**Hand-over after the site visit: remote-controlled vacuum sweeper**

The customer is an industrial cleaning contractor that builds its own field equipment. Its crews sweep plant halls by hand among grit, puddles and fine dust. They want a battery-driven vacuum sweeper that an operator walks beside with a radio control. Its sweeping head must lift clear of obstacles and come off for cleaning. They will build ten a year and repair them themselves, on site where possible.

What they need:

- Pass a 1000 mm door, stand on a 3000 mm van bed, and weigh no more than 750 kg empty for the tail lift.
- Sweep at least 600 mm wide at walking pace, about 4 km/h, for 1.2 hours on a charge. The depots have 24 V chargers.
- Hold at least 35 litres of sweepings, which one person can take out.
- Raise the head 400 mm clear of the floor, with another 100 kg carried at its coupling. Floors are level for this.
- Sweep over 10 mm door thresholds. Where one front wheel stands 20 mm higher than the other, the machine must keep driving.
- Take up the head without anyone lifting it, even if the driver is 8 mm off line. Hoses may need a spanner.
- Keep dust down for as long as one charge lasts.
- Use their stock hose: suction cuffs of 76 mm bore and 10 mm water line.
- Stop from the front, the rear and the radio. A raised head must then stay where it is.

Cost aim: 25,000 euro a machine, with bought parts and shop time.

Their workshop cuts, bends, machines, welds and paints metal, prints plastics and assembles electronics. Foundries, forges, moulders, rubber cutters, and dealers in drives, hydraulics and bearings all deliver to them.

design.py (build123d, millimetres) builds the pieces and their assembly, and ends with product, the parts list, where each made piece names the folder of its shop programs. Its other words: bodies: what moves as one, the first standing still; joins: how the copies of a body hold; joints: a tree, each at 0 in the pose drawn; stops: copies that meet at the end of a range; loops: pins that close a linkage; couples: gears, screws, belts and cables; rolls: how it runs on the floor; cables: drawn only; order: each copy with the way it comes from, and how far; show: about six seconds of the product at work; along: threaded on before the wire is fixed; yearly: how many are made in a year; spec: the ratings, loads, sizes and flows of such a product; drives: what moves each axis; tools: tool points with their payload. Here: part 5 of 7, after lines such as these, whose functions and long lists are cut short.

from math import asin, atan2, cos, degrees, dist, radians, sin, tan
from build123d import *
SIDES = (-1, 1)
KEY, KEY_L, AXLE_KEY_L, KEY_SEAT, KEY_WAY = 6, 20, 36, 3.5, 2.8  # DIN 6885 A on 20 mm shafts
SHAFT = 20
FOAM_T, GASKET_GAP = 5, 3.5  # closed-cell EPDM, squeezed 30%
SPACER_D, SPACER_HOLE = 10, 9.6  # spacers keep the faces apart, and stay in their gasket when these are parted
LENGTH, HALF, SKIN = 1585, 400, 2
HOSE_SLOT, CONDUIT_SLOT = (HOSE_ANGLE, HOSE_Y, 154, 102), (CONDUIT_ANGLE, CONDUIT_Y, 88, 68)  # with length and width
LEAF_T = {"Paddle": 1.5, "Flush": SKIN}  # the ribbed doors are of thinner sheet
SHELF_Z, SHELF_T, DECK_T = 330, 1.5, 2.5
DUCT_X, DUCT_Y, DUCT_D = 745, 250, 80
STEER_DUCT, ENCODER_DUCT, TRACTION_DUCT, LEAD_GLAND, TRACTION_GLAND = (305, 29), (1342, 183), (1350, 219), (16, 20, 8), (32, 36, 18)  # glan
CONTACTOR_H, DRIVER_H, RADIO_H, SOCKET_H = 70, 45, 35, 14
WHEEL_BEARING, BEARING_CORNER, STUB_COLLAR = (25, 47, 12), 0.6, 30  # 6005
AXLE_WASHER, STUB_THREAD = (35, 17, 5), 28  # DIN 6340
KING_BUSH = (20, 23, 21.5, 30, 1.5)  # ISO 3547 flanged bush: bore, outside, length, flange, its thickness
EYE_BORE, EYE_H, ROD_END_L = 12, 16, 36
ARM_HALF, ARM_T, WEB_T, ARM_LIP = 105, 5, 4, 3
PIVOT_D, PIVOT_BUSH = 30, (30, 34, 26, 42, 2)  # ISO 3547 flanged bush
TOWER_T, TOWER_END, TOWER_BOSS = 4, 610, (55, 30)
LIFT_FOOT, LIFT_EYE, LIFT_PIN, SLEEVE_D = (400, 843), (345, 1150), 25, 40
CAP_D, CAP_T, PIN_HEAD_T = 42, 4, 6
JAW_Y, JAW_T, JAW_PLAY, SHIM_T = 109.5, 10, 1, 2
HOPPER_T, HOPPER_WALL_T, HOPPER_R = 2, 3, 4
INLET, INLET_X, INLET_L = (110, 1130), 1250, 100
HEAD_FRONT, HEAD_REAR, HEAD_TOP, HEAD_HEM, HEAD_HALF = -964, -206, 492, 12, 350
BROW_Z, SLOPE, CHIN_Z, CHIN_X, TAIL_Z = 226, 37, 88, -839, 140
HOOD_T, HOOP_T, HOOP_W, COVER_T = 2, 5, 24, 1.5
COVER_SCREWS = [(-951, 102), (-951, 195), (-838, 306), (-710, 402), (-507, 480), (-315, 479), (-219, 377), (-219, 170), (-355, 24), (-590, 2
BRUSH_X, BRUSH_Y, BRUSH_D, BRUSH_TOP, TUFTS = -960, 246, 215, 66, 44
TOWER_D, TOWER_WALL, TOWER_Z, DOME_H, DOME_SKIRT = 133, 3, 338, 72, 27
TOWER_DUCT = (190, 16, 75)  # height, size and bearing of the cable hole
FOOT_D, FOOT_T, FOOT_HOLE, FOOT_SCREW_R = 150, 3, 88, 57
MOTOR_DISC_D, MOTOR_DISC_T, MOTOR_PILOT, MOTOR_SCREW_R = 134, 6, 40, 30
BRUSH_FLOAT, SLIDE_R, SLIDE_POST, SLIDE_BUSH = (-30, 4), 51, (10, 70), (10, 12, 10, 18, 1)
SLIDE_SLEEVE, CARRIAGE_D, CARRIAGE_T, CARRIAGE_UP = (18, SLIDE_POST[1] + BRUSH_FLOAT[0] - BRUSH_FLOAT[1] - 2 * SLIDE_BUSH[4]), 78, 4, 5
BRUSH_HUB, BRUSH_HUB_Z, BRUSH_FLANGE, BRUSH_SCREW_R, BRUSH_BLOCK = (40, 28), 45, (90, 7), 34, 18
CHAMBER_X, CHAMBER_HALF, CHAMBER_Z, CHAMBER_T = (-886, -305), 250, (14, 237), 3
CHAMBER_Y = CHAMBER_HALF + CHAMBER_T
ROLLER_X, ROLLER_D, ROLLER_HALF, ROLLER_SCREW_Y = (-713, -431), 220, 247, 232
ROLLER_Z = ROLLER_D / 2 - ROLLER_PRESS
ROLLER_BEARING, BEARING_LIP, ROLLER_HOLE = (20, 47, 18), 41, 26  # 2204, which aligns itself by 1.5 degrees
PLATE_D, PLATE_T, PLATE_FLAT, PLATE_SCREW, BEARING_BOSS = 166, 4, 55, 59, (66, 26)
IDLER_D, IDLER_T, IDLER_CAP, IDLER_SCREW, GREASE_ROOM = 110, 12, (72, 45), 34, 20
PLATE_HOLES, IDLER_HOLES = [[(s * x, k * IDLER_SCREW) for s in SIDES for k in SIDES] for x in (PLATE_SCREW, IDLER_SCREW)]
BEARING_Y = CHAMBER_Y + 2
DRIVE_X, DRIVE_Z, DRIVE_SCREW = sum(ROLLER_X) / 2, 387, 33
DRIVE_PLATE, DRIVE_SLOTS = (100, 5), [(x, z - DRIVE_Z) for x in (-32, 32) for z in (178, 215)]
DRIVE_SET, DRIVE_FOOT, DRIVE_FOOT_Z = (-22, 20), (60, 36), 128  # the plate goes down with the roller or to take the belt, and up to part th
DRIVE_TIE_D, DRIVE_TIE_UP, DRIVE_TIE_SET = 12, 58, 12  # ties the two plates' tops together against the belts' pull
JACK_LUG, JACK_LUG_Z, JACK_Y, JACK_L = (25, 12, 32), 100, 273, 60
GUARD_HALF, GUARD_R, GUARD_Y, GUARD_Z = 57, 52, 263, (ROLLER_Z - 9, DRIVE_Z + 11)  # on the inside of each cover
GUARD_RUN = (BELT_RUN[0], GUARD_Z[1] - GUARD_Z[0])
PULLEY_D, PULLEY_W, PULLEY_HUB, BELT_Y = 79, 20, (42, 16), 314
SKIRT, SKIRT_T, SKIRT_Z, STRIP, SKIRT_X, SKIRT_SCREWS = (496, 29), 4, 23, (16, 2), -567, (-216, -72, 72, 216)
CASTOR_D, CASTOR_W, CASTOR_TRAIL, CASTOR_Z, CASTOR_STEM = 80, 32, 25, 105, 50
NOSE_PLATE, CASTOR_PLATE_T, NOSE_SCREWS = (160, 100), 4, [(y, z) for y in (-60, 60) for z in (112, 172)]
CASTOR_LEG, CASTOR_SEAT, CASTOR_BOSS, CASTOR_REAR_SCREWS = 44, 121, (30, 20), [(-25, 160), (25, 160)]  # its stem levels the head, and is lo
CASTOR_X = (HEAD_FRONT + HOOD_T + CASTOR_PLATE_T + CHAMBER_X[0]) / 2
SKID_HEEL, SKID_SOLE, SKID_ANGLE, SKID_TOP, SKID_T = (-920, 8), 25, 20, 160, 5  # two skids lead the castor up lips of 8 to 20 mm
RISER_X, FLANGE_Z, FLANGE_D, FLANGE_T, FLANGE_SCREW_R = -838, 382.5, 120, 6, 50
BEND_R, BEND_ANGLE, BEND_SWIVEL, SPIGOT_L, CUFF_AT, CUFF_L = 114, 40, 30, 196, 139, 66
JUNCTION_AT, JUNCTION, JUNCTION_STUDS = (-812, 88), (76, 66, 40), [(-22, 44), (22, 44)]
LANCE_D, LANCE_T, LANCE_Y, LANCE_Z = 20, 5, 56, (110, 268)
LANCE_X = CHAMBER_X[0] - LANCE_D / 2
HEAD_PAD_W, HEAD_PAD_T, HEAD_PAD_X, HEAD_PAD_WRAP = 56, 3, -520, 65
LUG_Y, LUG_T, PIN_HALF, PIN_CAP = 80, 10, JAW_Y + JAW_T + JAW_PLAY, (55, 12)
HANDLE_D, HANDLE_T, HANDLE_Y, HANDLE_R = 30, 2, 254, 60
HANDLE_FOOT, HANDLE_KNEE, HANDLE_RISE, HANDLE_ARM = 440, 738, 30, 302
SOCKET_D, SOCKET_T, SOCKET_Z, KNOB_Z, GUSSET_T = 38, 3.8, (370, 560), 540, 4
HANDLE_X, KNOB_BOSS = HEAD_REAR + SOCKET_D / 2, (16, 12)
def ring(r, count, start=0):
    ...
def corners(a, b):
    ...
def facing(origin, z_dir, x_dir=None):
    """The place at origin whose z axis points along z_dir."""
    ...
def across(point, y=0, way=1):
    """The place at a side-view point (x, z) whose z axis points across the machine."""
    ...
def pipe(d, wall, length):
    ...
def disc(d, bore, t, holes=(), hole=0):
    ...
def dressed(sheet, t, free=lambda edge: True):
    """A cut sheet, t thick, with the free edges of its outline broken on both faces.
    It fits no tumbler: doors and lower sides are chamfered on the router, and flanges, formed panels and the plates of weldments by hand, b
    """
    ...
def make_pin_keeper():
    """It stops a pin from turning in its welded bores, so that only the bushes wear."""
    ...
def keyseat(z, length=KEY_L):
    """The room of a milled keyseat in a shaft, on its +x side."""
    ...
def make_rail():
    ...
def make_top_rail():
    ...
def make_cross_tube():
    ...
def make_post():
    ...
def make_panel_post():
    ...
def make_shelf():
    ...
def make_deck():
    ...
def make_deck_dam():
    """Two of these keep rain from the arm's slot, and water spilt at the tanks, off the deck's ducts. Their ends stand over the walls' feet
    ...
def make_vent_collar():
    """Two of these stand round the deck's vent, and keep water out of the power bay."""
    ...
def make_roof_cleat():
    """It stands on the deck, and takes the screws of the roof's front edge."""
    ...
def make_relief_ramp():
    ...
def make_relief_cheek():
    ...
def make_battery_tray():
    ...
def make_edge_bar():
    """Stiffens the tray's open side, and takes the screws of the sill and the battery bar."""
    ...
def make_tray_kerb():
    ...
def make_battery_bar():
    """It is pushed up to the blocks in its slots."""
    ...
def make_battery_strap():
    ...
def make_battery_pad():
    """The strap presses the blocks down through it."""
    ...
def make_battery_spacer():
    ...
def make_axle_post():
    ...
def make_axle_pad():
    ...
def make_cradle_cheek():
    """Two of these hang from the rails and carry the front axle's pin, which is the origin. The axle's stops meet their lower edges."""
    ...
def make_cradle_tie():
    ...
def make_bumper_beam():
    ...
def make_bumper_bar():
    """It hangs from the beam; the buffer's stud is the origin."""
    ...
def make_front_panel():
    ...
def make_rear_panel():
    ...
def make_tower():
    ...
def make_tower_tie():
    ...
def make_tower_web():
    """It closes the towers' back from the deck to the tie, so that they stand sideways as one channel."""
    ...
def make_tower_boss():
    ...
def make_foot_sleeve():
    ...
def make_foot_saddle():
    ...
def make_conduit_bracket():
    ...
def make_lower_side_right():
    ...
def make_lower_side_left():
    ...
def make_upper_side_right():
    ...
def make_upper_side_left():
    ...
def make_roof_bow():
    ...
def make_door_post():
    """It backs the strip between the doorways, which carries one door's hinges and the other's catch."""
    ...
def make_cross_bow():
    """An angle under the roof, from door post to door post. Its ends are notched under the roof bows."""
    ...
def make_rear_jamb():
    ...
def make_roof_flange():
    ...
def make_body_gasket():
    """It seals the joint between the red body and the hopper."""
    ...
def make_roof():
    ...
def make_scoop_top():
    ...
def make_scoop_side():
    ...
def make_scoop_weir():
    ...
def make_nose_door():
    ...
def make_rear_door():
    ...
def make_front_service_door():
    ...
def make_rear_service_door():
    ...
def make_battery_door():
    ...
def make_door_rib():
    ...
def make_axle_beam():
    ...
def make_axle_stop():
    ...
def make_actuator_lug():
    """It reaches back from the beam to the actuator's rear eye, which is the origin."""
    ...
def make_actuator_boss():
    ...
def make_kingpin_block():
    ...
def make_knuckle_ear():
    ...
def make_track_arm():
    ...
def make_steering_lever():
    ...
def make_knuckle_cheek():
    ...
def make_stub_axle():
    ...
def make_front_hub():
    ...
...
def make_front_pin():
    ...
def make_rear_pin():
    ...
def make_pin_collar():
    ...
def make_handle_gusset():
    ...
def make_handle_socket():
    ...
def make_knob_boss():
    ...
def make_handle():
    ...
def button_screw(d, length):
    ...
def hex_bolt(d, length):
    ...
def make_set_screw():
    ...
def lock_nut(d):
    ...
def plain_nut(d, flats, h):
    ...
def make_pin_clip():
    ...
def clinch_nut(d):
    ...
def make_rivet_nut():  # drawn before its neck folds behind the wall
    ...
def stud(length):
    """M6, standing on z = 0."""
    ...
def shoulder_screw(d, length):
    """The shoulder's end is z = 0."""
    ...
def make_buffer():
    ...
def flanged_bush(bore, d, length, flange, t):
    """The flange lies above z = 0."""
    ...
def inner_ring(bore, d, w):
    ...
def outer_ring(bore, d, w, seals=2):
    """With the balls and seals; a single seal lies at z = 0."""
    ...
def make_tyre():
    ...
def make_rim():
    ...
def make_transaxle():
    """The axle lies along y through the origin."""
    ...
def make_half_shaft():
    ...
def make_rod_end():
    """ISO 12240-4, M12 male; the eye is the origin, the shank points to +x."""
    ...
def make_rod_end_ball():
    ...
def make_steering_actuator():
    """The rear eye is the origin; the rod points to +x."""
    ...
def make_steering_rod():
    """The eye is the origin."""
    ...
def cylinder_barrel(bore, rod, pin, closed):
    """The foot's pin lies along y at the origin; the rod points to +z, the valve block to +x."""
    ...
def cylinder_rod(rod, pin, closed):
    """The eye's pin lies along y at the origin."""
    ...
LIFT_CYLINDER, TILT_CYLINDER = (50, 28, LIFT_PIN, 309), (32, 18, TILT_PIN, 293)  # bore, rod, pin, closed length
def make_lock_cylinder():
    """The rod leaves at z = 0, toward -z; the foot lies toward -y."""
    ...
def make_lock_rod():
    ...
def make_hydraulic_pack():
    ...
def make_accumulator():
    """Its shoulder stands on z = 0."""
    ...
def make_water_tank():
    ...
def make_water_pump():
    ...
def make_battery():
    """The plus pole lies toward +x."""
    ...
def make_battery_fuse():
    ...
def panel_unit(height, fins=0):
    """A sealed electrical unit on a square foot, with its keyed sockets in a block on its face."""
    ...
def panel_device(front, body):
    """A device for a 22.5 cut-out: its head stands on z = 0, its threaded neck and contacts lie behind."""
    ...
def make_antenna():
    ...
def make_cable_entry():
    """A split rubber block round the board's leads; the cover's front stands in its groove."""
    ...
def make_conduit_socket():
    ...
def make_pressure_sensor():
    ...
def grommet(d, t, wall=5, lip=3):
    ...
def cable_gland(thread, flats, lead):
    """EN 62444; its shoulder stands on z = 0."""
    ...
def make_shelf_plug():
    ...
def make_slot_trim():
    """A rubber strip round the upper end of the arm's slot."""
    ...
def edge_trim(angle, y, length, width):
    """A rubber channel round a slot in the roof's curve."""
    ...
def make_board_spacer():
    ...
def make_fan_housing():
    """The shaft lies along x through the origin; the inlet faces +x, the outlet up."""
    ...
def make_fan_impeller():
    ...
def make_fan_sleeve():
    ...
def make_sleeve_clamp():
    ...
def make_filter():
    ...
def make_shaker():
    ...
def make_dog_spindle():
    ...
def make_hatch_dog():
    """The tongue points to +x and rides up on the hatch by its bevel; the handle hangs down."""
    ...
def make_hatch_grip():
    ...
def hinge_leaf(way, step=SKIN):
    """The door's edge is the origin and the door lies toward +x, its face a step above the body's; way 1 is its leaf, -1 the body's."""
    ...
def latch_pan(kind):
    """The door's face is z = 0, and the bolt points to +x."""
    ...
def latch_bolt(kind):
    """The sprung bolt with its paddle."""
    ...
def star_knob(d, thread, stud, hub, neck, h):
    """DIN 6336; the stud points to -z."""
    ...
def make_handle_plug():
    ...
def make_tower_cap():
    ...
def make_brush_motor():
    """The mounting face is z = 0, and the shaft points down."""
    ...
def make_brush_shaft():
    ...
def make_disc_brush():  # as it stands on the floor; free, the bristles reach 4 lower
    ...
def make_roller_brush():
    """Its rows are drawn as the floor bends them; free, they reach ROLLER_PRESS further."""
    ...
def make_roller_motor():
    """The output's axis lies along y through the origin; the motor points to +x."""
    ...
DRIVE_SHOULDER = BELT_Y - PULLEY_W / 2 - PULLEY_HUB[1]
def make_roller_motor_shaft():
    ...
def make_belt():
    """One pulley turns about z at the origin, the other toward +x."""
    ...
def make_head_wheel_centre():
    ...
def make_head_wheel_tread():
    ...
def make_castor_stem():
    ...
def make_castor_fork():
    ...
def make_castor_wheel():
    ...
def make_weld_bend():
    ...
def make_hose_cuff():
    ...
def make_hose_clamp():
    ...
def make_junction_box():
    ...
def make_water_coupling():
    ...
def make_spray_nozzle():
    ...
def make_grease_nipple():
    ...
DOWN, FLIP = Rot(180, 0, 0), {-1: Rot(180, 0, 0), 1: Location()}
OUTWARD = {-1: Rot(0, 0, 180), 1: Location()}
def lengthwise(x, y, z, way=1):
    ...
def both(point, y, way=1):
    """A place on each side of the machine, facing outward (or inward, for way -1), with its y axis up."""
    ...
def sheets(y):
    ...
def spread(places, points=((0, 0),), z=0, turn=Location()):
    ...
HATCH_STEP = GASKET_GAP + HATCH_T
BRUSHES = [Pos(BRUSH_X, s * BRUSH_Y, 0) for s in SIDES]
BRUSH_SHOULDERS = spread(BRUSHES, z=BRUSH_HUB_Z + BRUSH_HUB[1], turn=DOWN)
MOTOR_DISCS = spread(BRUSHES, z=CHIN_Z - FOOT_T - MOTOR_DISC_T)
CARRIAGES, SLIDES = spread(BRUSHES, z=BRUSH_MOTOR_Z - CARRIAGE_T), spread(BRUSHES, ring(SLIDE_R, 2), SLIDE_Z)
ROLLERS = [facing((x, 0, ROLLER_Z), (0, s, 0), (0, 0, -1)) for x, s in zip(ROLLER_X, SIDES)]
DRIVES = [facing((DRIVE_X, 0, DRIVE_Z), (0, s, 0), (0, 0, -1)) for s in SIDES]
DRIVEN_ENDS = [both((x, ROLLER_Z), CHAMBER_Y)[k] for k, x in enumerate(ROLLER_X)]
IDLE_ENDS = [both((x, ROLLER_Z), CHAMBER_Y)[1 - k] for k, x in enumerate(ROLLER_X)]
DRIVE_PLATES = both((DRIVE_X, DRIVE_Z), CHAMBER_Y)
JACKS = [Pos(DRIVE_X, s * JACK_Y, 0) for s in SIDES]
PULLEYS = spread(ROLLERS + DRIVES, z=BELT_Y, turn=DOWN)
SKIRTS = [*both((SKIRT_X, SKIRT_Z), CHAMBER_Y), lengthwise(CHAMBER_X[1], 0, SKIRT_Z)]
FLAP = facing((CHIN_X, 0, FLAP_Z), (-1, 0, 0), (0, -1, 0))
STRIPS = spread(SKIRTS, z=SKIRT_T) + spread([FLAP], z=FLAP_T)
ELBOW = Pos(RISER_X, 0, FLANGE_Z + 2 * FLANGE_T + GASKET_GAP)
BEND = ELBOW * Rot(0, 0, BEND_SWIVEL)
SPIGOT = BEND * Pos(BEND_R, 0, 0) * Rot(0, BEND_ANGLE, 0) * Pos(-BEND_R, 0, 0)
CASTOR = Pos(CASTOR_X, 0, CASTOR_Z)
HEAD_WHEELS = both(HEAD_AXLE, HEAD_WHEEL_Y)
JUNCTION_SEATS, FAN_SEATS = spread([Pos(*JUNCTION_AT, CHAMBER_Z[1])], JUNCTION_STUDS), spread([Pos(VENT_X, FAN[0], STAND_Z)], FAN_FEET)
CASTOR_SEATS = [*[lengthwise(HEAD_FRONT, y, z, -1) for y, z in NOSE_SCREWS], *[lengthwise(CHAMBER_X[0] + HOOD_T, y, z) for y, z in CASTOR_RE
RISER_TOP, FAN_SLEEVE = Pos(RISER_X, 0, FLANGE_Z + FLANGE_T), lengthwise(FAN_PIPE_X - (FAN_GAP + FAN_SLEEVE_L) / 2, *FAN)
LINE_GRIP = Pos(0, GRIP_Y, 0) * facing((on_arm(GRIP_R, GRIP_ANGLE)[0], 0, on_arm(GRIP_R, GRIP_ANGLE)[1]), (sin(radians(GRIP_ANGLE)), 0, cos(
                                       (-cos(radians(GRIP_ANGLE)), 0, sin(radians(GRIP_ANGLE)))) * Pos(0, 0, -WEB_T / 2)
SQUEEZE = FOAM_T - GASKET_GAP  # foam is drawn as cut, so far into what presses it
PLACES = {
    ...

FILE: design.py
    "Handle plug": [Pos(HANDLE_X, s * HANDLE_Y, HANDLE_FOOT) for s in SIDES],
    "Handle knob": both((HANDLE_X, KNOB_Z), HANDLE_Y + HANDLE_D / 2 + 20),
    "Head cover": sheets(HEAD_HALF + HOOP_T + COVER_T / 2),
    "Belt guard": [facing(((x + DRIVE_X) / 2, s * GUARD_Y, sum(GUARD_Z) / 2), (0, s, 0), (DRIVE_X - x, 0, GUARD_RUN[1])) * OUTWARD[k] for x, s in zip(ROLLER_X, SIDES) for k in SIDES],
    "Head cover screw": [both(at, HEAD_HALF + HOOP_T + COVER_T)[k] for k in (0, 1) for at in COVER_SCREWS],
    "Motor disc": MOTOR_DISCS,
    "Motor disc screw": spread(MOTOR_DISCS, ring(FOOT_SCREW_R, 4, 45), turn=DOWN),
    "Brush carriage": CARRIAGES,
    "Slide sleeve": SLIDES,
    "Slide bush": [end for sleeve in SLIDES for end in (sleeve * DOWN, sleeve * Pos(0, 0, SLIDE_SLEEVE[1]))],
    "Slide post": spread(MOTOR_DISCS, ring(SLIDE_R, 2), MOTOR_DISC_T),
    "Brush motor": spread(CARRIAGES, z=CARRIAGE_T),
    "Brush motor screw": spread(CARRIAGES, ring(MOTOR_SCREW_R, 4, 45), turn=DOWN),
    "Brush shaft": BRUSH_SHOULDERS,
    "Brush hub": spread(BRUSHES, z=BRUSH_HUB_Z),
    "Disc brush": BRUSHES,
    "Brush screw": spread(BRUSHES, ring(BRUSH_SCREW_R, 3, 60), BRUSH_TOP - BRUSH_BLOCK, DOWN),
    "Roller shaft": ROLLERS,
    "Roller brush": ROLLERS,
    "Roller screw": [r * facing((20, 0, s * ROLLER_SCREW_Y), (1, 0, 0)) for r in ROLLERS for s in SIDES],
    "Roller bearing inner": spread(DRIVEN_ENDS, z=BEARING_Y - CHAMBER_Y),
    "Idler bearing inner": spread(IDLE_ENDS, z=BEARING_Y - CHAMBER_Y),
    "Idler bearing outer": spread(IDLE_ENDS, z=BEARING_Y - CHAMBER_Y),
    "Bearing plate": DRIVEN_ENDS,
    "Bearing boss": DRIVEN_ENDS,
    "Bearing plate screw": spread(DRIVEN_ENDS, PLATE_HOLES, PLATE_T),
    "Idler housing": IDLE_ENDS,
    "Idler screw": spread(IDLE_ENDS, IDLER_HOLES, IDLER_T),
    "Grease nipple": [e * facing((0, IDLER_CAP[0] / 2, IDLER_CAP[1] - 15), (0, 1, 0)) for e in IDLE_ENDS],
    "Drive plate": DRIVE_PLATES,
    "Drive plate screw": spread(DRIVE_PLATES, DRIVE_SLOTS, DRIVE_PLATE[1]),
    "Drive tie": [across((DRIVE_X, DRIVE_Z + DRIVE_TIE_UP))],
    "Drive tie screw": spread(DRIVE_PLATES, [(0, DRIVE_TIE_UP)], DRIVE_PLATE[1]),
    "Jack lug": both((DRIVE_X, JACK_LUG_Z), CHAMBER_Y),
    "Jack screw": spread(JACKS, z=DRIVE_FOOT_Z - JACK_L, turn=DOWN),
    "Jack nut": spread(JACKS, z=JACK_LUG_Z - JACK_LUG[1] / 2, turn=DOWN),
    "Roller motor": [Pos(DRIVE_X, s * (CHAMBER_Y - 40), DRIVE_Z) for s in SIDES],
    "Roller motor screw": spread(DRIVE_PLATES, corners(DRIVE_SCREW, DRIVE_SCREW), DRIVE_PLATE[1]),
    "Roller motor shaft": spread(DRIVES, z=DRIVE_SHOULDER),
    "Pulley": PULLEYS,
    "Set screw": [p * facing((0, SHAFT / 2 + 10, (PULLEY_W + PULLEY_HUB[1]) / 2), (0, 1, 0)) for p in PULLEYS],
    "Belt": [facing((x, s * BELT_Y, ROLLER_Z), (0, s, 0), (DRIVE_X - x, 0, DRIVE_Z - ROLLER_Z)) for x, s in zip(ROLLER_X, SIDES)],
    "Skirt": SKIRTS,
    "Front flap": [FLAP],
    "Skirt strip": STRIPS,
    "Skirt screw": spread(STRIPS, [(x, 0) for x in SKIRT_SCREWS], STRIP[1]),
    "Castor bracket": [Location()],
    "Nose plate": [Pos(HEAD_FRONT + HOOD_T, 0, 0)],
    "Nose skid": sheets((NOSE_PLATE[0] + SKID_T) / 2),
    "Castor boss": [Pos(CASTOR_X, 0, CASTOR_SEAT + CASTOR_PLATE_T)],
    "Nose screw": CASTOR_SEATS,
    "Nose nut": spread(CASTOR_SEATS, z=-HOOD_T - CASTOR_PLATE_T, turn=DOWN),
    "Castor nut": [Pos(CASTOR_X, 0, CASTOR_SEAT) * DOWN],
    "Castor stem": [CASTOR],
    "Castor fork": [CASTOR],
    "Castor wheel": [across((CASTOR_X + CASTOR_TRAIL, CASTOR_D / 2))],
    "Head wheel": HEAD_WHEELS,
    "Head tread": HEAD_WHEELS,
    "Flange gasket": spread([RISER_TOP], z=-SQUEEZE / 2),
    "Elbow flange": spread([ELBOW], z=-FLANGE_T),
    "Flange bolt": spread([ELBOW], ring(FLANGE_SCREW_R, 6)),
    "Weld bend": [BEND],
    "Hose spigot": [SPIGOT],
    "Hose cuff": [SPIGOT * Pos(0, 0, CUFF_AT), lengthwise(INLET_X + SPIGOT_L - CUFF_AT, *INLET, -1)],
    "Junction box": [Pos(*JUNCTION_AT, CHAMBER_Z[1])],
    "Junction stud": spread(JUNCTION_SEATS, z=-HOOD_T),
    "Junction nut": spread(JUNCTION_SEATS, z=4),
    "Water coupling": [Pos(LANCE_X, LANCE_Y, LANCE_Z[1])],
    "Spray nozzle": [Pos(LANCE_X, LANCE_Y, LANCE_Z[0]) * DOWN],
}
PLACES["Brush lead grommet"] = [tower * lengthwise(TOWER_D / 2 - TOWER_WALL - 1, 0, TOWER_DUCT[0] - CHIN_Z) for tower in PLACES["Brush tower"]]
PLACES["Line grommet"] = [LINE_GRIP]
PLACES["Tyre"] = PLACES["Rim"]
PLACES["Wheel bearing outer"] = PLACES["Wheel bearing inner"]
PLACES["Roller bearing outer"] = PLACES["Roller bearing inner"]
PLACES["Hose clamp"] = spread(PLACES["Hose cuff"], z=26, turn=Rot(0, 0, 90))


def copies(name, piece):
    return [place * piece for place in PLACES[name]]


if __name__ == "__main__":
    assembly = Compound(children=[
        *copies("Rail", make_rail()),  # Rail
        *copies("Axle post", make_axle_post()),  # Axle post
        *copies("Axle pad", make_axle_pad()),  # Axle pad
        *copies("Battery tray", make_battery_tray()),  # Battery tray
        *copies("Tray kerb", make_tray_kerb()),  # Tray kerb
        *copies("Edge bar", make_edge_bar()),  # Edge bar
        *copies("Tray nut", clinch_nut(6)),  # Tray nut
        *copies("Cradle cheek", make_cradle_cheek()),  # Cradle cheek
        *copies("Cradle tie", make_cradle_tie()),  # Cradle tie
        *copies("Bumper beam", make_bumper_beam()),  # Bumper beam
        *copies("Bumper bar", make_bumper_bar()),  # Bumper bar
        *copies("Buffer", make_buffer()),  # Buffer
        *copies("Shelf", make_shelf()),  # Shelf
        *copies("Post", make_post()),  # Post
        *copies("Panel post", make_panel_post()),  # Panel post
        *copies("Top rail", make_top_rail()),  # Top rail
        *copies("Cross tube", make_cross_tube()),  # Cross tube
        *copies("Deck", make_deck()),  # Deck
        *copies("Deck nut", clinch_nut(6)),  # Deck nut
        *copies("Deck dam", make_deck_dam()),  # Deck dam
        *copies("Vent collar", make_vent_collar()),  # Vent collar
        *copies("Roof cleat", make_roof_cleat()),  # Roof cleat

        *copies("Relief ramp", make_relief_ramp()),  # Relief ramp
        *copies("Relief cheek", make_relief_cheek()),  # Relief cheek
        *copies("Rivet nut", make_rivet_nut()),  # Rivet nut
        *copies("Front panel", dressed(make_front_panel(), SKIN)),  # Front panel
        *copies("Rear panel", dressed(make_rear_panel(), SKIN)),  # Rear panel
        *copies("Tower", make_tower()),  # Tower
        *copies("Tower tie", make_tower_tie()),  # Tower tie
        *copies("Tower web", make_tower_web()),  # Tower web
        *copies("Tower boss", make_tower_boss()),  # Tower boss
        *copies("Foot sleeve", make_foot_sleeve()),  # Foot sleeve
        *copies("Foot saddle", make_foot_saddle()),  # Foot saddle
        *copies("Conduit bracket", make_conduit_bracket()),  # Conduit bracket
        *copies("Pin keeper", make_pin_keeper()),  # Pin keeper
        *copies("Axle beam", make_axle_beam()),  # Axle beam
        *copies("Axle stop", make_axle_stop()),  # Axle stop
        *copies("Actuator lug", make_actuator_lug()),  # Actuator lug
        *copies("Actuator boss", make_actuator_boss()),  # Actuator boss
        *copies("Axle bolt", hex_bolt(10, 20)),  # Axle bolt
        *copies("Kingpin block", make_kingpin_block()),  # Kingpin block
        *copies("Kingpin bush", flanged_bush(*KING_BUSH)),  # Kingpin bush
        *copies("Track arm", make_track_arm()),  # Track arm
        *copies("Steering lever", make_steering_lever()),  # Steering lever
        *copies("Knuckle ear", make_knuckle_ear()),  # Knuckle ear
        *copies("Knuckle cheek", make_knuckle_cheek()),  # Knuckle cheek
        *copies("Stub axle", make_stub_axle()),  # Stub axle
        *copies("Kingpin", make_kingpin()),  # Kingpin
        *copies("Pendulum pin", make_pendulum_pin()),  # Pendulum pin
        *copies("Front hub", make_front_hub()),  # Front hub
        *copies("Hub spacer", make_hub_spacer()),  # Hub spacer
        *copies("Wheel bearing inner", inner_ring(*WHEEL_BEARING)),  # Wheel bearing inner
        *copies("Axle washer", disc(*AXLE_WASHER)),  # Axle washer
        *copies("Axle nut", lock_nut(16)),  # Axle nut
        *copies("Tie rod", make_tie_rod()),  # Tie rod
        *copies("Rod end", make_rod_end()),  # Rod end
        *copies("Rod end ball", make_rod_end_ball()),  # Rod end ball
        *copies("Rod end nut", plain_nut(12, 18, 6)),  # Rod end nut
        *copies("Shoulder screw", shoulder_screw(EYE_BORE, EYE_H)),  # Shoulder screw
        *copies("Steering actuator", make_steering_actuator()),  # Steering actuator
        *copies("Steering rod", make_steering_rod()),  # Steering rod
        *copies("Transaxle", make_transaxle()),  # Transaxle
        *copies("Half shaft", make_half_shaft()),  # Half shaft
        *copies("Rear hub", make_rear_hub()),  # Rear hub
        *copies("Rim", make_rim()),  # Rim
        *copies("Wheel bolt", hex_bolt(10, 16)),  # Wheel bolt
        *copies("Axle key", keyseat(0, AXLE_KEY_L)),  # Axle key
        *copies("Key", keyseat(0)),  # Key
        *copies("Pin cap", make_pin_cap()),  # Pin cap
        *copies("Cap screw", hex_bolt(8, 16)),  # Cap screw
        *copies("Pin washer", disc(24, 8.4, 2)),  # Pin washer
        *copies("Pin screw", hex_bolt(8, 16)),  # Pin screw
        *copies("Battery", make_battery()),  # Battery
        *copies("Battery fuse", make_battery_fuse()),  # Battery fuse
        *copies("Battery strap", make_battery_strap()),  # Battery strap
        *copies("Battery pad", make_battery_pad()),  # Battery pad
        *copies("Battery spacer", make_battery_spacer()),  # Battery spacer
        *copies("Strap screw", button_screw(6, 10)),  # Strap screw
        *copies("Battery bar", make_battery_bar()),  # Battery bar
        *copies("Battery bar screw", button_screw(6, 16)),  # Battery bar screw
        *copies("Control panel", make_control_panel()),  # Control panel
        *copies("Drive panel", make_drive_panel()),  # Drive panel
        *copies("Panel screw", button_screw(5, 20)),  # Panel screw
        *copies("Board spacer", make_board_spacer()),  # Board spacer
        *copies("Control board", make_control_board()),  # Control board
        *copies("Board screw", button_screw(3, 6)),  # Board screw
        *copies("Board cover", make_board_cover()),  # Board cover
        *copies("Cover front", make_cover_front()),  # Cover front
        *copies("Cover back", make_cover_back()),  # Cover back
        *copies("Cable entry", make_cable_entry()),  # Cable entry
        *copies("Cover screw", button_screw(5, 8)),  # Cover screw
        *copies("Contactor unit", panel_unit(CONTACTOR_H)),  # Contactor unit
        *copies("Traction driver", panel_unit(DRIVER_H, 8)),  # Traction driver
        *copies("Fan driver", panel_unit(DRIVER_H, 8)),  # Fan driver
        *copies("Radio receiver", panel_unit(RADIO_H)),  # Radio receiver
        *copies("DC motor driver", panel_unit(DRIVER_H, 8)),  # DC motor driver
        *copies("Unit screw", button_screw(5, 10)),  # Unit screw
        *copies("Stop button", panel_device(40, 50)),  # Stop button
        *copies("Key switch", panel_device(24, 50)),  # Key switch
        *copies("Charging socket", panel_device(30, 40)),  # Charging socket
        *copies("Antenna", make_antenna()),  # Antenna
        *copies("Panel nut", pipe(30, 4, 6)),  # Panel nut
        *copies("Shelf grommet", grommet(DUCT_D, SHELF_T)),  # Shelf grommet
        *copies("Lead gland", cable_gland(*LEAD_GLAND)),  # Lead gland
        *copies("Lead gland nut", plain_nut(*LEAD_GLAND[:2], 5)),  # Lead gland nut
        *copies("Traction gland", cable_gland(*TRACTION_GLAND)),  # Traction gland
        *copies("Traction gland nut", plain_nut(*TRACTION_GLAND[:2], 5)),  # Traction gland nut
        *copies("Shelf plug", make_shelf_plug()),  # Shelf plug
        *copies("Deck grommet", grommet(DUCT_D, DECK_T)),  # Deck grommet
        *copies("Tower grommet", grommet(DUCT_D, TOWER_T)),  # Tower grommet
        *copies("Conduit socket", make_conduit_socket()),  # Conduit socket
        *copies("Conduit nut", pipe(52, 6, 7)),  # Conduit nut
        *copies("Hydraulic pack", make_hydraulic_pack()),  # Hydraulic pack
        *copies("Water tank", make_water_tank()),  # Water tank
        *copies("Water pump", make_water_pump()),  # Water pump
        *copies("Accumulator", make_accumulator()),  # Accumulator
        *copies("Deck screw", button_screw(6, 12)),  # Deck screw
        *copies("Arm side", dressed(make_arm_side(), ARM_T)),  # Arm side
        *copies("Arm back", dressed(make_arm_back(), WEB_T)),  # Arm back
        *copies("Arm belly", make_arm_belly()),  # Arm belly
        *copies("Tilt lug", make_tilt_lug()),  # Tilt lug
        *copies("Arm tube", make_arm_tube()),  # Arm tube
        *copies("Eye sleeve", make_eye_sleeve()),  # Eye sleeve
        *copies("Eye saddle", make_eye_saddle()),  # Eye saddle
        *copies("Line grip", make_line_grip()),  # Line grip
        *copies("Tip boss", make_tip_boss()),  # Tip boss
        *copies("Pivot bush", flanged_bush(*PIVOT_BUSH)),  # Pivot bush
        *copies("Arm pin", make_arm_pin()),  # Arm pin
        *copies("Foot pin", make_foot_pin()),  # Foot pin
        *copies("Eye pin", make_eye_pin()),  # Eye pin
        *copies("Lift cylinder", cylinder_barrel(*LIFT_CYLINDER)),  # Lift cylinder
        *copies("Lift rod", cylinder_rod(*LIFT_CYLINDER[1:])),  # Lift rod
        *copies("Tilt cylinder", cylinder_barrel(*TILT_CYLINDER)),  # Tilt cylinder
        *copies("Tilt rod", cylinder_rod(*TILT_CYLINDER[1:])),  # Tilt rod
        *copies("Tilt cylinder pin", make_tilt_cylinder_pin()),  # Tilt cylinder pin
        *copies("Pin clip", make_pin_clip()),  # Pin clip
        *copies("Jaw plate", dressed(make_jaw_plate(), JAW_T)),  # Jaw plate
        *copies("Jaw boss", make_jaw_boss()),  # Jaw boss
        *copies("Coupler pin", make_coupler_pin()),  # Coupler pin
        *copies("Coupler shim", disc(CAP_D, PIVOT_D + 0.2, SHIM_T)),  # Coupler shim
        *copies("Coupler fork", make_coupler_fork()),  # Coupler fork
        *copies("Coupler bridge", make_coupler_bridge()),  # Coupler bridge
        *copies("Lock guide", make_lock_guide()),  # Lock guide
        *copies("Lock bolt", make_lock_bolt()),  # Lock bolt
        *copies("Lock cylinder", make_lock_cylinder()),  # Lock cylinder
        *copies("Lock rod", make_lock_rod()),  # Lock rod
        *copies("Lock screw", button_screw(6, 25)),  # Lock screw
        *copies("Hopper floor", make_hopper_floor()),  # Hopper floor
        *copies("Hopper shell", dressed(make_hopper_shell(), HOPPER_T)),  # Hopper shell
        *copies("Hopper wall", make_hopper_wall()),  # Hopper wall
        *copies("Hopper top", dressed(make_hopper_top(), HOPPER_T)),  # Hopper top
        *copies("Inlet spigot", make_inlet_spigot()),  # Inlet spigot
        *copies("Fan pipe", make_fan_pipe()),  # Fan pipe
        *copies("Pressure tap", make_pressure_tap()),  # Pressure tap
        *copies("Baffle", make_baffle()),  # Baffle
        *copies("Filter shield", make_filter_shield()),  # Filter shield
        *copies("Splitter", make_splitter()),  # Splitter
        *copies("Hatch ring", make_hatch_ring()),  # Hatch ring
        *copies("Hatch gasket", make_hatch_gasket()),  # Hatch gasket
        *copies("Hatch", make_hatch()),  # Hatch
        *copies("Ring leaf", hinge_leaf(-1, HATCH_STEP)),  # Ring leaf
        *copies("Hatch leaf", hinge_leaf(1, HATCH_STEP)),  # Hatch leaf
        *copies("Ring leaf screw", button_screw(4, 8)),  # Ring leaf screw
        *copies("Hatch leaf screw", button_screw(4, 8)),  # Hatch leaf screw
        *copies("Dog spindle", make_dog_spindle()),  # Dog spindle
        *copies("Hatch dog", make_hatch_dog()),  # Hatch dog
        *copies("Hatch grip", make_hatch_grip()),  # Hatch grip
        *copies("Grip screw", button_screw(6, 16)),  # Grip screw
        *copies("Bin", make_bin()),  # Bin
        *copies("Bin rail", make_bin_rail()),  # Bin rail
        *copies("Bin end", make_bin_end()),  # Bin end
        *copies("Bin grip", make_bin_grip()),  # Bin grip
        *copies("Bin guide", make_bin_guide()),  # Bin guide
        *copies("Guide nut", clinch_nut(6)),  # Guide nut
        *copies("Guide bolt", hex_bolt(6, 12)),  # Guide bolt
        *copies("Top nut", clinch_nut(5)),  # Top nut
        *copies("Top screw", button_screw(5, 8)),  # Top screw
        *copies("Gasket spacer", pipe(SPACER_D, 1.8, GASKET_GAP)),  # Gasket spacer
        *copies("Lid ring", make_lid_ring()),  # Lid ring
        *copies("Lid gasket", make_lid_gasket()),  # Lid gasket
        *copies("Lid", make_lid()),  # Lid
        *copies("Lid screw", button_screw(6, 16)),  # Lid screw
        *copies("Hopper screw", button_screw(6, 10)),  # Hopper screw
        *copies("Filter", make_filter()),  # Filter
        *copies("Weld stud", stud(12)),  # Weld stud
        *copies("Filter stud", stud(15)),  # Filter stud
        *copies("Hopper nut", lock_nut(6)),  # Hopper nut
        *copies("Filter nut", lock_nut(6)),  # Filter nut
        *copies("Shaker", make_shaker()),  # Shaker
        *copies("Shaker stud", stud(15)),  # Shaker stud
        *copies("Shaker nut", lock_nut(6)),  # Shaker nut
        *copies("Sensor nut", clinch_nut(5)),  # Sensor nut
        *copies("Pressure sensor", make_pressure_sensor()),  # Pressure sensor
        *copies("Fan leg", make_fan_leg()),  # Fan leg
        *copies("Stand screw", button_screw(6, 10)),  # Stand screw
        *copies("Fan housing", make_fan_housing()),  # Fan housing
        *copies("Fan impeller", make_fan_impeller()),  # Fan impeller
        *copies("Fan screw", button_screw(6, 20)),  # Fan screw
        *copies("Fan nut", lock_nut(6)),  # Fan nut
        *copies("Fan sleeve", make_fan_sleeve()),  # Fan sleeve
        *copies("Sleeve clamp", make_sleeve_clamp()),  # Sleeve clamp
        *copies("Outlet gasket", make_outlet_gasket()),  # Outlet gasket
        *copies("Lower side left", dressed(make_lower_side_left(), SKIN)),  # Lower side left
        *copies("Lower side right", dressed(make_lower_side_right(), SKIN)),  # Lower side right
        *copies("Skin screw", button_screw(5, 16)),  # Skin screw
        *copies("Sill screw", button_screw(5, 10)),  # Sill screw
        *copies("Upper side left", dressed(make_upper_side_left(), SKIN)),  # Upper side left
        *copies("Upper side right", dressed(make_upper_side_right(), SKIN)),  # Upper side right
        *copies("Wall screw", button_screw(6, 10)),  # Wall screw
        *copies("Roof bow", make_roof_bow()),  # Roof bow
        *copies("Door post", make_door_post()),  # Door post
        *copies("Door post nut", make_rivet_nut()),  # Door post nut
        *copies("Cross bow", make_cross_bow()),  # Cross bow
        *copies("Bow nut", clinch_nut(5)),  # Bow nut
        *copies("Bow screw", button_screw(5, 16)),  # Bow screw
        *copies("Rear jamb", make_rear_jamb()),  # Rear jamb
        *copies("Roof flange", make_roof_flange()),  # Roof flange
        *copies("Body gasket", make_body_gasket()),  # Body gasket
        *copies("Body nut", clinch_nut(6)),  # Body nut
        *copies("Body screw", button_screw(6, 16)),  # Body screw
        *copies("Roof", dressed(make_roof(), SKIN)),  # Roof
        *copies("Hose trim", edge_trim(*HOSE_SLOT)),  # Hose trim
        *copies("Conduit trim", edge_trim(*CONDUIT_SLOT)),  # Conduit trim
        *copies("Slot trim", make_slot_trim()),  # Slot trim
        *copies("Roof screw", button_screw(5, 8)),  # Roof screw
        *copies("Scoop top", make_scoop_top()),  # Scoop top
        *copies("Scoop side", make_scoop_side()),  # Scoop side
        *copies("Scoop weir", make_scoop_weir()),  # Scoop weir
        *copies("Nose door", dressed(make_nose_door(), LEAF_T["Paddle"])),  # Nose door
        *copies("Rear door", dressed(make_rear_door(), LEAF_T["Paddle"])),  # Rear door
        *copies("Front service door", dressed(make_front_service_door(), SKIN)),  # Front service door
        *copies("Rear service door", dressed(make_rear_service_door(), SKIN)),  # Rear service door
        *copies("Battery door", dressed(make_battery_door(), SKIN)),  # Battery door
        *copies("Door rib", make_door_rib()),  # Door rib
        *copies("Body leaf", hinge_leaf(-1)),  # Body leaf
        *copies("Door leaf", hinge_leaf(1)),  # Door leaf
        *copies("Body leaf nut", clinch_nut(4)),  # Body leaf nut
        *copies("Door leaf nut", clinch_nut(4)),  # Door leaf nut
        *copies("Paddle latch nut", clinch_nut(4)),  # Paddle latch nut
        *copies("Body leaf screw", button_screw(4, 8)),  # Body leaf screw
        *copies("Door leaf screw", button_screw(4, 8)),  # Door leaf screw
        *copies("Paddle latch", latch_pan("Paddle")),  # Paddle latch
        *copies("Paddle latch bolt", latch_bolt("Paddle")),  # Paddle latch bolt
        *copies("Flush latch", latch_pan("Flush")),  # Flush latch
        *copies("Flush latch bolt", latch_bolt("Flush")),  # Flush latch bolt
        *copies("Paddle latch screw", button_screw(4, 8)),  # Paddle latch screw
        *copies("Flush latch nut", lock_nut(4)),  # Flush latch nut
        *copies("Chamber roof", make_chamber_roof()),  # Chamber roof
        *copies("Chamber side left", dressed(make_chamber_side_left(), CHAMBER_T)),  # Chamber side left
        *copies("Chamber side right", dressed(make_chamber_side_right(), CHAMBER_T)),  # Chamber side right
        *copies("Chamber nut", clinch_nut(6)),  # Chamber nut
        *copies("Skirt nut", clinch_nut(5)),  # Skirt nut
        *copies("Nut bar", make_nut_bar()),  # Nut bar
        *copies("Nut bar screw", button_screw(6, 10)),  # Nut bar screw
        *copies("Nozzle lid", make_nozzle_lid()),  # Nozzle lid
        *copies("Nozzle cheek", make_nozzle_cheek()),  # Nozzle cheek
        *copies("Nozzle front", make_nozzle_front()),  # Nozzle front
        *copies("Nozzle wing", make_nozzle_wing()),  # Nozzle wing
        *copies("Head axle", make_head_axle()),  # Head axle
        *copies("Riser", make_riser()),  # Riser
        *copies("Riser flange", make_riser_flange()),  # Riser flange
        *copies("Spray lance", make_spray_lance()),  # Spray lance
        *copies("Hood", dressed(make_hood(), HOOD_T, off_towers)),  # Hood
        *copies("Head beam", make_head_beam()),  # Head beam
        *copies("Tail bar", make_tail_bar()),  # Tail bar
        *copies("Side hoop", dressed(make_side_hoop(), HOOP_T)),  # Side hoop
        *copies("Tower foot", make_tower_foot()),  # Tower foot
        *copies("Tower foot nut", clinch_nut(6)),  # Tower foot nut
        *copies("Brush tower", make_brush_tower()),  # Brush tower
        *copies("Tower cap", make_tower_cap()),  # Tower cap
        *copies("Roof pad", dressed(make_roof_pad(), HEAD_PAD_T)),  # Roof pad
        *copies("Coupling ear", dressed(make_coupling_ear(), LUG_T)),  # Coupling ear
        *copies("Ear web", make_ear_web()),  # Ear web
        *copies("Ear boss", make_ear_boss()),  # Ear boss
        *copies("Front pin", make_front_pin()),  # Front pin
        *copies("Rear pin", make_rear_pin()),  # Rear pin
        *copies("Pin collar", make_pin_collar()),  # Pin collar
        *copies("Collar bolt", hex_bolt(16, 35)),  # Collar bolt
        *copies("Handle gusset", make_handle_gusset()),  # Handle gusset
        *copies("Handle socket", make_handle_socket()),  # Handle socket
        *copies("Knob boss", make_knob_boss()),  # Knob boss
        *copies("Handle", make_handle()),  # Handle
        *copies("Handle plug", make_handle_plug()),  # Handle plug
        *copies("Handle knob", star_knob(40, 8, 20, 14, 13, 26)),  # Handle knob
        *copies("Head cover", make_head_cover()),  # Head cover
        *copies("Belt guard", make_belt_guard()),  # Belt guard
        *copies("Head cover screw", button_screw(5, 8)),  # Head cover screw
        *copies("Motor disc", make_motor_disc()),  # Motor disc
        *copies("Motor disc screw", button_screw(6, 16)),  # Motor disc screw
        *copies("Brush carriage", make_brush_carriage()),  # Brush carriage
        *copies("Slide sleeve", make_slide_sleeve()),  # Slide sleeve
        *copies("Slide bush", flanged_bush(*SLIDE_BUSH)),  # Slide bush
        *copies("Slide post", shoulder_screw(*SLIDE_POST)),  # Slide post
        *copies("Brush motor", make_brush_motor()),  # Brush motor
        *copies("Brush motor screw", button_screw(6, 12)),  # Brush motor screw
        *copies("Brush shaft", make_brush_shaft()),  # Brush shaft
        *copies("Brush hub", make_brush_hub()),  # Brush hub
        *copies("Disc brush", make_disc_brush()),  # Disc brush
        *copies("Brush screw", button_screw(6, 25)),  # Brush screw
        *copies("Roller shaft", make_roller_shaft()),  # Roller shaft
        *copies("Roller brush", make_roller_brush()),  # Roller brush
        *copies("Roller screw", button_screw(6, 30)),  # Roller screw
        *copies("Roller bearing inner", inner_ring(*ROLLER_BEARING)),  # Roller bearing inner
        *copies("Idler bearing inner", inner_ring(*ROLLER_BEARING)),  # Idler bearing inner
        *copies("Idler bearing outer", outer_ring(*ROLLER_BEARING, 1)),  # Idler bearing outer
        *copies("Bearing plate", make_bearing_plate()),  # Bearing plate
        *copies("Bearing boss", make_bearing_boss()),  # Bearing boss
        *copies("Bearing plate screw", button_screw(6, 16)),  # Bearing plate screw
        *copies("Idler housing", make_idler_housing()),  # Idler housing
        *copies("Idler screw", button_screw(6, 25)),  # Idler screw
        *copies("Grease nipple", make_grease_nipple()),  # Grease nipple
        *copies("Drive plate", make_drive_plate()),  # Drive plate
        *copies("Drive plate screw", button_screw(6, 16)),  # Drive plate screw
        *copies("Drive tie", make_drive_tie()),  # Drive tie
        *copies("Drive tie screw", button_screw(6, 16)),  # Drive tie screw
        *copies("Jack lug", make_jack_lug()),  # Jack lug
        *copies("Jack screw", hex_bolt(6, JACK_L)),  # Jack screw
        *copies("Jack nut", plain_nut(6, 10, 5.2)),  # Jack nut
        *copies("Roller motor", make_roller_motor()),  # Roller motor
        *copies("Roller motor screw", button_screw(6, 16)),  # Roller motor screw
        *copies("Roller motor shaft", make_roller_motor_shaft()),  # Roller motor shaft
        *copies("Pulley", make_pulley()),  # Pulley
        *copies("Set screw", make_set_screw()),  # Set screw
        *copies("Belt", make_belt()),  # Belt
        *copies("Skirt", make_skirt()),  # Skirt
        *copies("Front flap", make_front_flap()),  # Front flap
        *copies("Skirt strip", dressed(make_skirt_strip(), STRIP[1])),  # Skirt strip
        *copies("Skirt screw", button_screw(5, 12)),  # Skirt screw
        *copies("Castor bracket", make_castor_bracket()),  # Castor bracket
        *copies("Nose plate", make_nose_plate()),  # Nose plate
        *copies("Nose skid", make_nose_skid()),  # Nose skid
        *copies("Castor boss", make_castor_boss()),  # Castor boss
        *copies("Nose screw", button_screw(6, 16)),  # Nose screw
        *copies("Nose nut", lock_nut(6)),  # Nose nut
        *copies("Castor nut", plain_nut(16, 24, 8)),  # Castor nut
        *copies("Castor stem", make_castor_stem()),  # Castor stem
        *copies("Castor fork", make_castor_fork()),  # Castor fork
        *copies("Castor wheel", make_castor_wheel()),  # Castor wheel
        *copies("Head wheel", make_head_wheel_centre()),  # Head wheel
        *copies("Head tread", make_head_wheel_tread()),  # Head tread
        *copies("Flange gasket", make_flange_gasket()),  # Flange gasket
        *copies("Elbow flange", make_elbow_flange()),  # Elbow flange
        *copies("Flange bolt", hex_bolt(6, 16)),  # Flange bolt
        *copies("Weld bend", make_weld_bend()),  # Weld bend
        *copies("Hose spigot", make_hose_spigot()),  # Hose spigot
        *copies("Hose cuff", make_hose_cuff()),  # Hose cuff
        *copies("Junction box", make_junction_box()),  # Junction box
        *copies("Junction stud", stud(15)),  # Junction stud
        *copies("Junction nut", lock_nut(6)),  # Junction nut
        *copies("Water coupling", make_water_coupling()),  # Water coupling
        *copies("Spray nozzle", make_spray_nozzle()),  # Spray nozzle
        *copies("Brush lead grommet", grommet(TOWER_DUCT[1], TOWER_WALL + 1, 3, 2)),  # Brush lead grommet
        *copies("Line grommet", grommet(TOWER_DUCT[1], WEB_T, 3.2, 1.5)),  # Line grommet
        *copies("Tyre", make_tyre()),  # Tyre
        *copies("Wheel bearing outer", outer_ring(*WHEEL_BEARING)),  # Wheel bearing outer
        *copies("Roller bearing outer", outer_ring(*ROLLER_BEARING)),  # Roller bearing outer
        *copies("Hose clamp", make_hose_clamp()),  # Hose clamp
    ])

MILD, STRONG, PIN_STEEL, STAINLESS, ALUMINIUM, RUBBER = "mild steel S235", "structural steel S355", "alloy steel 42CrMo4", "stainless steel 304", "aluminium 6061-T6", "rubber EPDM"
SHEET_ALUMINIUM = "aluminium 5052-H32"
BLACK, RED, OXIDE, BLUE, ZINC, BARE = "#26282b paint", "#cc1f1c paint", "#8a2a22 paint", "#1f78dc plastic", "zinc steel", "stainless steel"
WHEEL = "industrial wheel 300 x 100, solid lugged tyre on a 6 inch steel rim, 4 holes on 88, 500 kg"
ROD_END, BLIND_NUT = "male rod end M12, bore 12", "countersunk knurled rivet nut M5, grip 1.5 to 4"
SEALED_6005 = "sealed ball bearing 6005-2RS C3, 25 x 47 x 12"
SEALED_2204, GREASED_2204 = "sealed self-aligning ball bearing 2204-2RS C3, 20 x 47 x 18", "self-aligning ball bearing with one seal 2204-RS C3, 20 x 47 x 18"
STEERING = "linear actuator 24 V 150 W, 1500 N, 1800 N peak, stroke 110, self-locking, with potentiometer"
TRANSAXLE = "transaxle gear motor 24 V 1000 W, 28:1, with differential, spring brake and encoder"
LIFT_RAM = "hydraulic cylinder 50/28 x 110 with sealed PTFE-lined eyes, hose-burst valve and position sensor"
TILT_RAM = "hydraulic cylinder 32/18 x 100 with sealed PTFE-lined eyes, hose-burst valve and position sensor"
LOCK_RAM = "hydraulic block cylinder 20/12 x 30 with check valve and end switches"
BLOWER = "radial blower with brushless motor 24 V 1100 W, 450 m3/h at 5 kPa"
HINGE, HATCH_HINGE = "offset butt hinge 50 x 56 for 2 mm overlay doors", "offset butt hinge 50 x 56 for 9.5 mm overlay doors"
DOG = "wedge dog latch with friction washer, grip 9.5, M8"
PADDLE, FLUSH = "paddle slam latch 142 x 112 with lock and spring", "flush slam latch 72 x 112 with spring"
BRUSH_DRIVE = "planetary gear motor 24 V 100 W, 25:1, 120 rpm, long sealed shaft 20"
ROLLER_DRIVE = "worm gear motor 24 V 400 W, 5:1, 600 rpm, shaft 20"
SWIVEL_CASTOR, HEAD_WHEEL = "heavy swivel castor 80 x 32, stem M16 x 50, 200 kg", "polyurethane wheel 130 x 36, plain bearing 20, 200 kg"
COARSE = {3: 0.5, 4: 0.7, 5: 0.8, 6: 1, 8: 1.25, 10: 1.5, 12: 1.75, 16: 2}


def made(folder, material, finish):
    return {"folder": folder, "material": material, "finish": finish}


def unit(name, material, finish, grams, *threads):
    return {"bought": name, "material": material, "finish": finish, "grams": grams, **({"threads": list(threads)} if threads else {})}


def female(d, start, end, pitch=None):
    start, end = (p if isinstance(p, tuple) else (0, 0, p) for p in (start, end))
    return {"male": False, "d": d, "pitch": pitch or COARSE[d], "from": start, "to": end}


def male(*thread):
    return {**female(*thread), "male": True}


def every(*names):
    return [f"{name}-{k + 1}" for name in names for k in range(len(PLACES[name]))]


def some(name, *numbers):
    return [f"{name}-{k}" for k in numbers]


def share(k, of, *names):
    """The k-th of so many equal lots of each piece's copies."""
    return [copy for name in names for copy in every(name)[k * len(PLACES[name]) // of:(k + 1) * len(PLACES[name]) // of]]


def place_of(copy):
    name, _, number = copy.rpartition("-")
    return PLACES[name][int(number) - 1]


def point(place, *local):
    return [round(v, 3) for v in (place * Pos(*local or (0, 0, 0))).position]


def axis_of(place, *local):
    return [round(a - b, 5) for a, b in zip((place * Pos(*local or (0, 0, 1))).position, place.position)]


def xz(at, y=0):
    return [at[0], y, at[1]]


def join(how, these, those):
    """Joins each of these to its share of those."""
    these, those = (every(v) if isinstance(v, str) else v for v in (these, those))
    count = max(len(these), len(those))
    return [[these[k * len(these) // count], those[k * len(those) // count], how] for k in range(count)]


def weld(these, those):
    return join("weld", these, those)


def put(these, way=None, travel=100):
    these = these if isinstance(these, list) else [these] if these[0] == "@" else every(these)
    return [{"put": these, **({"from": list(way), "travel": travel} if way else {})}]


def fit(these, travel=40, way=1):
    """Brings each copy in along its own axis, as a screw comes."""
    lots = {}
    for copy in every(these) if isinstance(these, str) else these:
        lots.setdefault(tuple(way * v + 0 for v in axis_of(place_of(copy))), []).append(copy)
    return [step for way, lot in lots.items() for step in put(lot, way, travel)]


def fit_to(these, copy):
    return put(these, axis_of(place_of(copy)))


def led(these, *path):
    return [{"put": these if isinstance(these, list) else [these] if these[0] == "@" else every(these), "path": [list(move) for move in path]}]


def sideways(name, lift, reach):
    """Brings each copy in from its side of the machine, and then along its own axis."""
    return [step for copy in every(name) for step in led([copy], axis_of(place_of(copy), 0, 0, lift), (0, reach if place_of(copy).position.Y > 0 else -reach, 0))]


def pair(name, travel=100):
    return [step for k, s in enumerate(SIDES) for step in put(share(k, 2, name), (0, s, 0), travel)]


def group(name, *steps):
    return [{"group": name, "steps": [step for lot in steps for step in lot]}]


def hinge(name, on, moves, at, axis, **more):
    return {"name": name, "type": "hinge", "on": on, "moves": moves, "at": at, "axis": axis, **more}


def slide(name, on, moves, at, axis, travel, **more):
    return {"name": name, "type": "slide", "on": on, "moves": moves, "at": at, "axis": axis, "range": travel, **more}


UP, UNDER, AHEAD, ASTERN, LEFT, RIGHT = (0, 0, 1), (0, 0, -1), (-1, 0, 0), (1, 0, 0), (0, -1, 0), (0, 1, 0)
HANDS, ENDS = ("left", "right"), ("front", "rear")
DOOR_OPEN = {"Nose door": 170, "Rear door": 170, "Front service door": 170, "Rear service door": 170, "Battery door": 170}
HATCH_OPEN = 207

HEAD_PIECES = ["Chamber roof", "Chamber side left", "Chamber side right", "Head axle", "Riser", "Riser flange", "Spray lance", "Hood", "Side hoop", "Tower foot", "Brush tower", "Tower cap",
               "Roof pad", "Coupling ear", "Ear web", "Ear boss", "Front pin", "Rear pin", "Pin collar", "Collar bolt", "Handle gusset", "Handle socket", "Handle", "Handle plug", "Handle knob", "Head cover",
               "Head cover screw", "Motor disc", "Motor disc screw", "Slide post", "Roller bearing outer", "Idler bearing outer", "Bearing plate", "Bearing boss", "Bearing plate screw",
               "Idler housing", "Idler screw", "Grease nipple", "Drive plate", "Drive plate screw", "Roller motor", "Roller motor screw", "Belt", "Skirt", "Skirt strip", "Skirt screw",
               "Castor bracket", "Nose plate", "Castor boss", "Nose screw", "Castor stem", "Flange gasket", "Elbow flange", "Flange bolt", "Weld bend", "Hose spigot", "Junction box", "Junction nut",
               "Water coupling", "Spray nozzle", "Brush lead grommet", "Chamber nut", "Skirt nut", "Nozzle lid", "Nozzle cheek", "Head beam", "Tower foot nut", "Knob boss", "Belt guard",
               "Nose nut", "Castor nut", "Junction stud", "Nut bar", "Drive tie", "Drive tie screw", "Jack lug", "Jack screw", "Jack nut",
               "Nut bar screw", "Nozzle front", "Nozzle wing", "Tail bar", "Front flap", "Nose skid"]
SPACERS = {"Lid": every("Gasket spacer")[:4], "Flange": every("Gasket spacer")[4:10], "Body": every("Gasket spacer")[10:]}
# The clinch nuts of each sheet; those in stainless sheet are of the hardened kind.
NUTS = {"Battery tray-1": every("Tray nut"), "Deck-1": every("Deck nut"), "Hopper wall-1": every("Sensor nut", "Body nut"), "Hopper top-1": every("Top nut"),
        "Cross bow-1": every("Bow nut"), "Chamber roof-1": share(1, 2, "Skirt nut"),
        **{f"Chamber side {hand}-1": share(k, 2, "Chamber nut") + share(k, 4, "Skirt nut") for k, hand in enumerate(HANDS)},
        **{f"{sheet}-{k + 1}": share(k, 2, nut) for sheet, nut in (("Tower foot", "Tower foot nut"), ("Bin guide", "Guide nut")) for k in (0, 1)}}


def nutted(sheet, way=None, travel=100):
    """Presses a sheet's nuts in, and then brings it to its place."""
    name = f"{sheet.lower()} with nuts"
    return group(name, put([sheet]), fit(NUTS[sheet], 10)) + put(f"@{name}", way, travel)


def capped(*numbers):
    return some("Pin cap", *numbers) + some("Cap screw", *numbers)


def washered(*numbers):
    return some("Pin washer", *numbers) + some("Pin screw", *numbers)


def cap_on(*numbers):
    return fit(some("Pin cap", *numbers), 20) + fit(some("Cap screw", *numbers), 25)


def washer_on(*numbers):
    return fit(some("Pin washer", *numbers), 20) + fit(some("Pin screw", *numbers), 20)


def keeper_on(*numbers):
    return fit(some("Pin keeper", *numbers), 15)


bodies = {
    "carrier": every("Rail"),
    "arm": (every("Arm side", "Arm back", "Arm belly", "Tilt lug", "Arm tube", "Eye sleeve", "Eye saddle", "Line grip", "Line grommet", "Tip boss", "Eye pin", "Coupler pin", "Coupler shim")
            + some("Pivot bush", 1, 2) + share(0, 2, "Tilt cylinder pin", "Pin clip") + some("Pin keeper", 3, 4) + capped(3, 4, 5)),
    "coupler": every("Jaw plate", "Jaw boss", "Coupler fork", "Coupler bridge", "Lock guide", "Lock cylinder", "Lock screw") + some("Pivot bush", 3, 4) + share(1, 2, "Tilt cylinder pin", "Pin clip") + some("Pin keeper", 5),
    "lock": every("Lock bolt", "Lock rod"),
    "head": every(*HEAD_PIECES) + some("Hose cuff", 1) + some("Hose clamp", 1) + capped(10, 11) + SPACERS["Flange"],
    "lift cylinder": every("Lift cylinder"), "lift rod": every("Lift rod"), "tilt cylinder": every("Tilt cylinder"), "tilt rod": every("Tilt rod"),
    "front axle": every("Axle beam", "Axle stop", "Actuator lug", "Actuator boss", "Kingpin block", "Kingpin bush") + some("Shoulder screw", 3),
    "hatch": every("Hatch", "Hatch leaf", "Hatch leaf screw", "Hatch grip", "Grip screw"), "lower dog": some("Hatch dog", 1), "upper dog": some("Hatch dog", 2),
    "tie rod": every("Tie rod", "Rod end", "Rod end nut"), "steering actuator": every("Steering actuator"), "steering rod": every("Steering rod"),
    "castor fork": every("Castor fork"), "castor wheel": every("Castor wheel"), "impeller": every("Fan impeller"),
}
LIFT_WAY, TILT_WAY = axis_of(PLACES["Lift cylinder"][0]), axis_of(PLACES["Tilt cylinder"][0])
LIFT_SPARE, DOGS_OFF = round(dist(LIFT_FOOT, LIFT_EYE) - LIFT_CYLINDER[3], 1), {"lower dog": 90, "upper dog": 90}
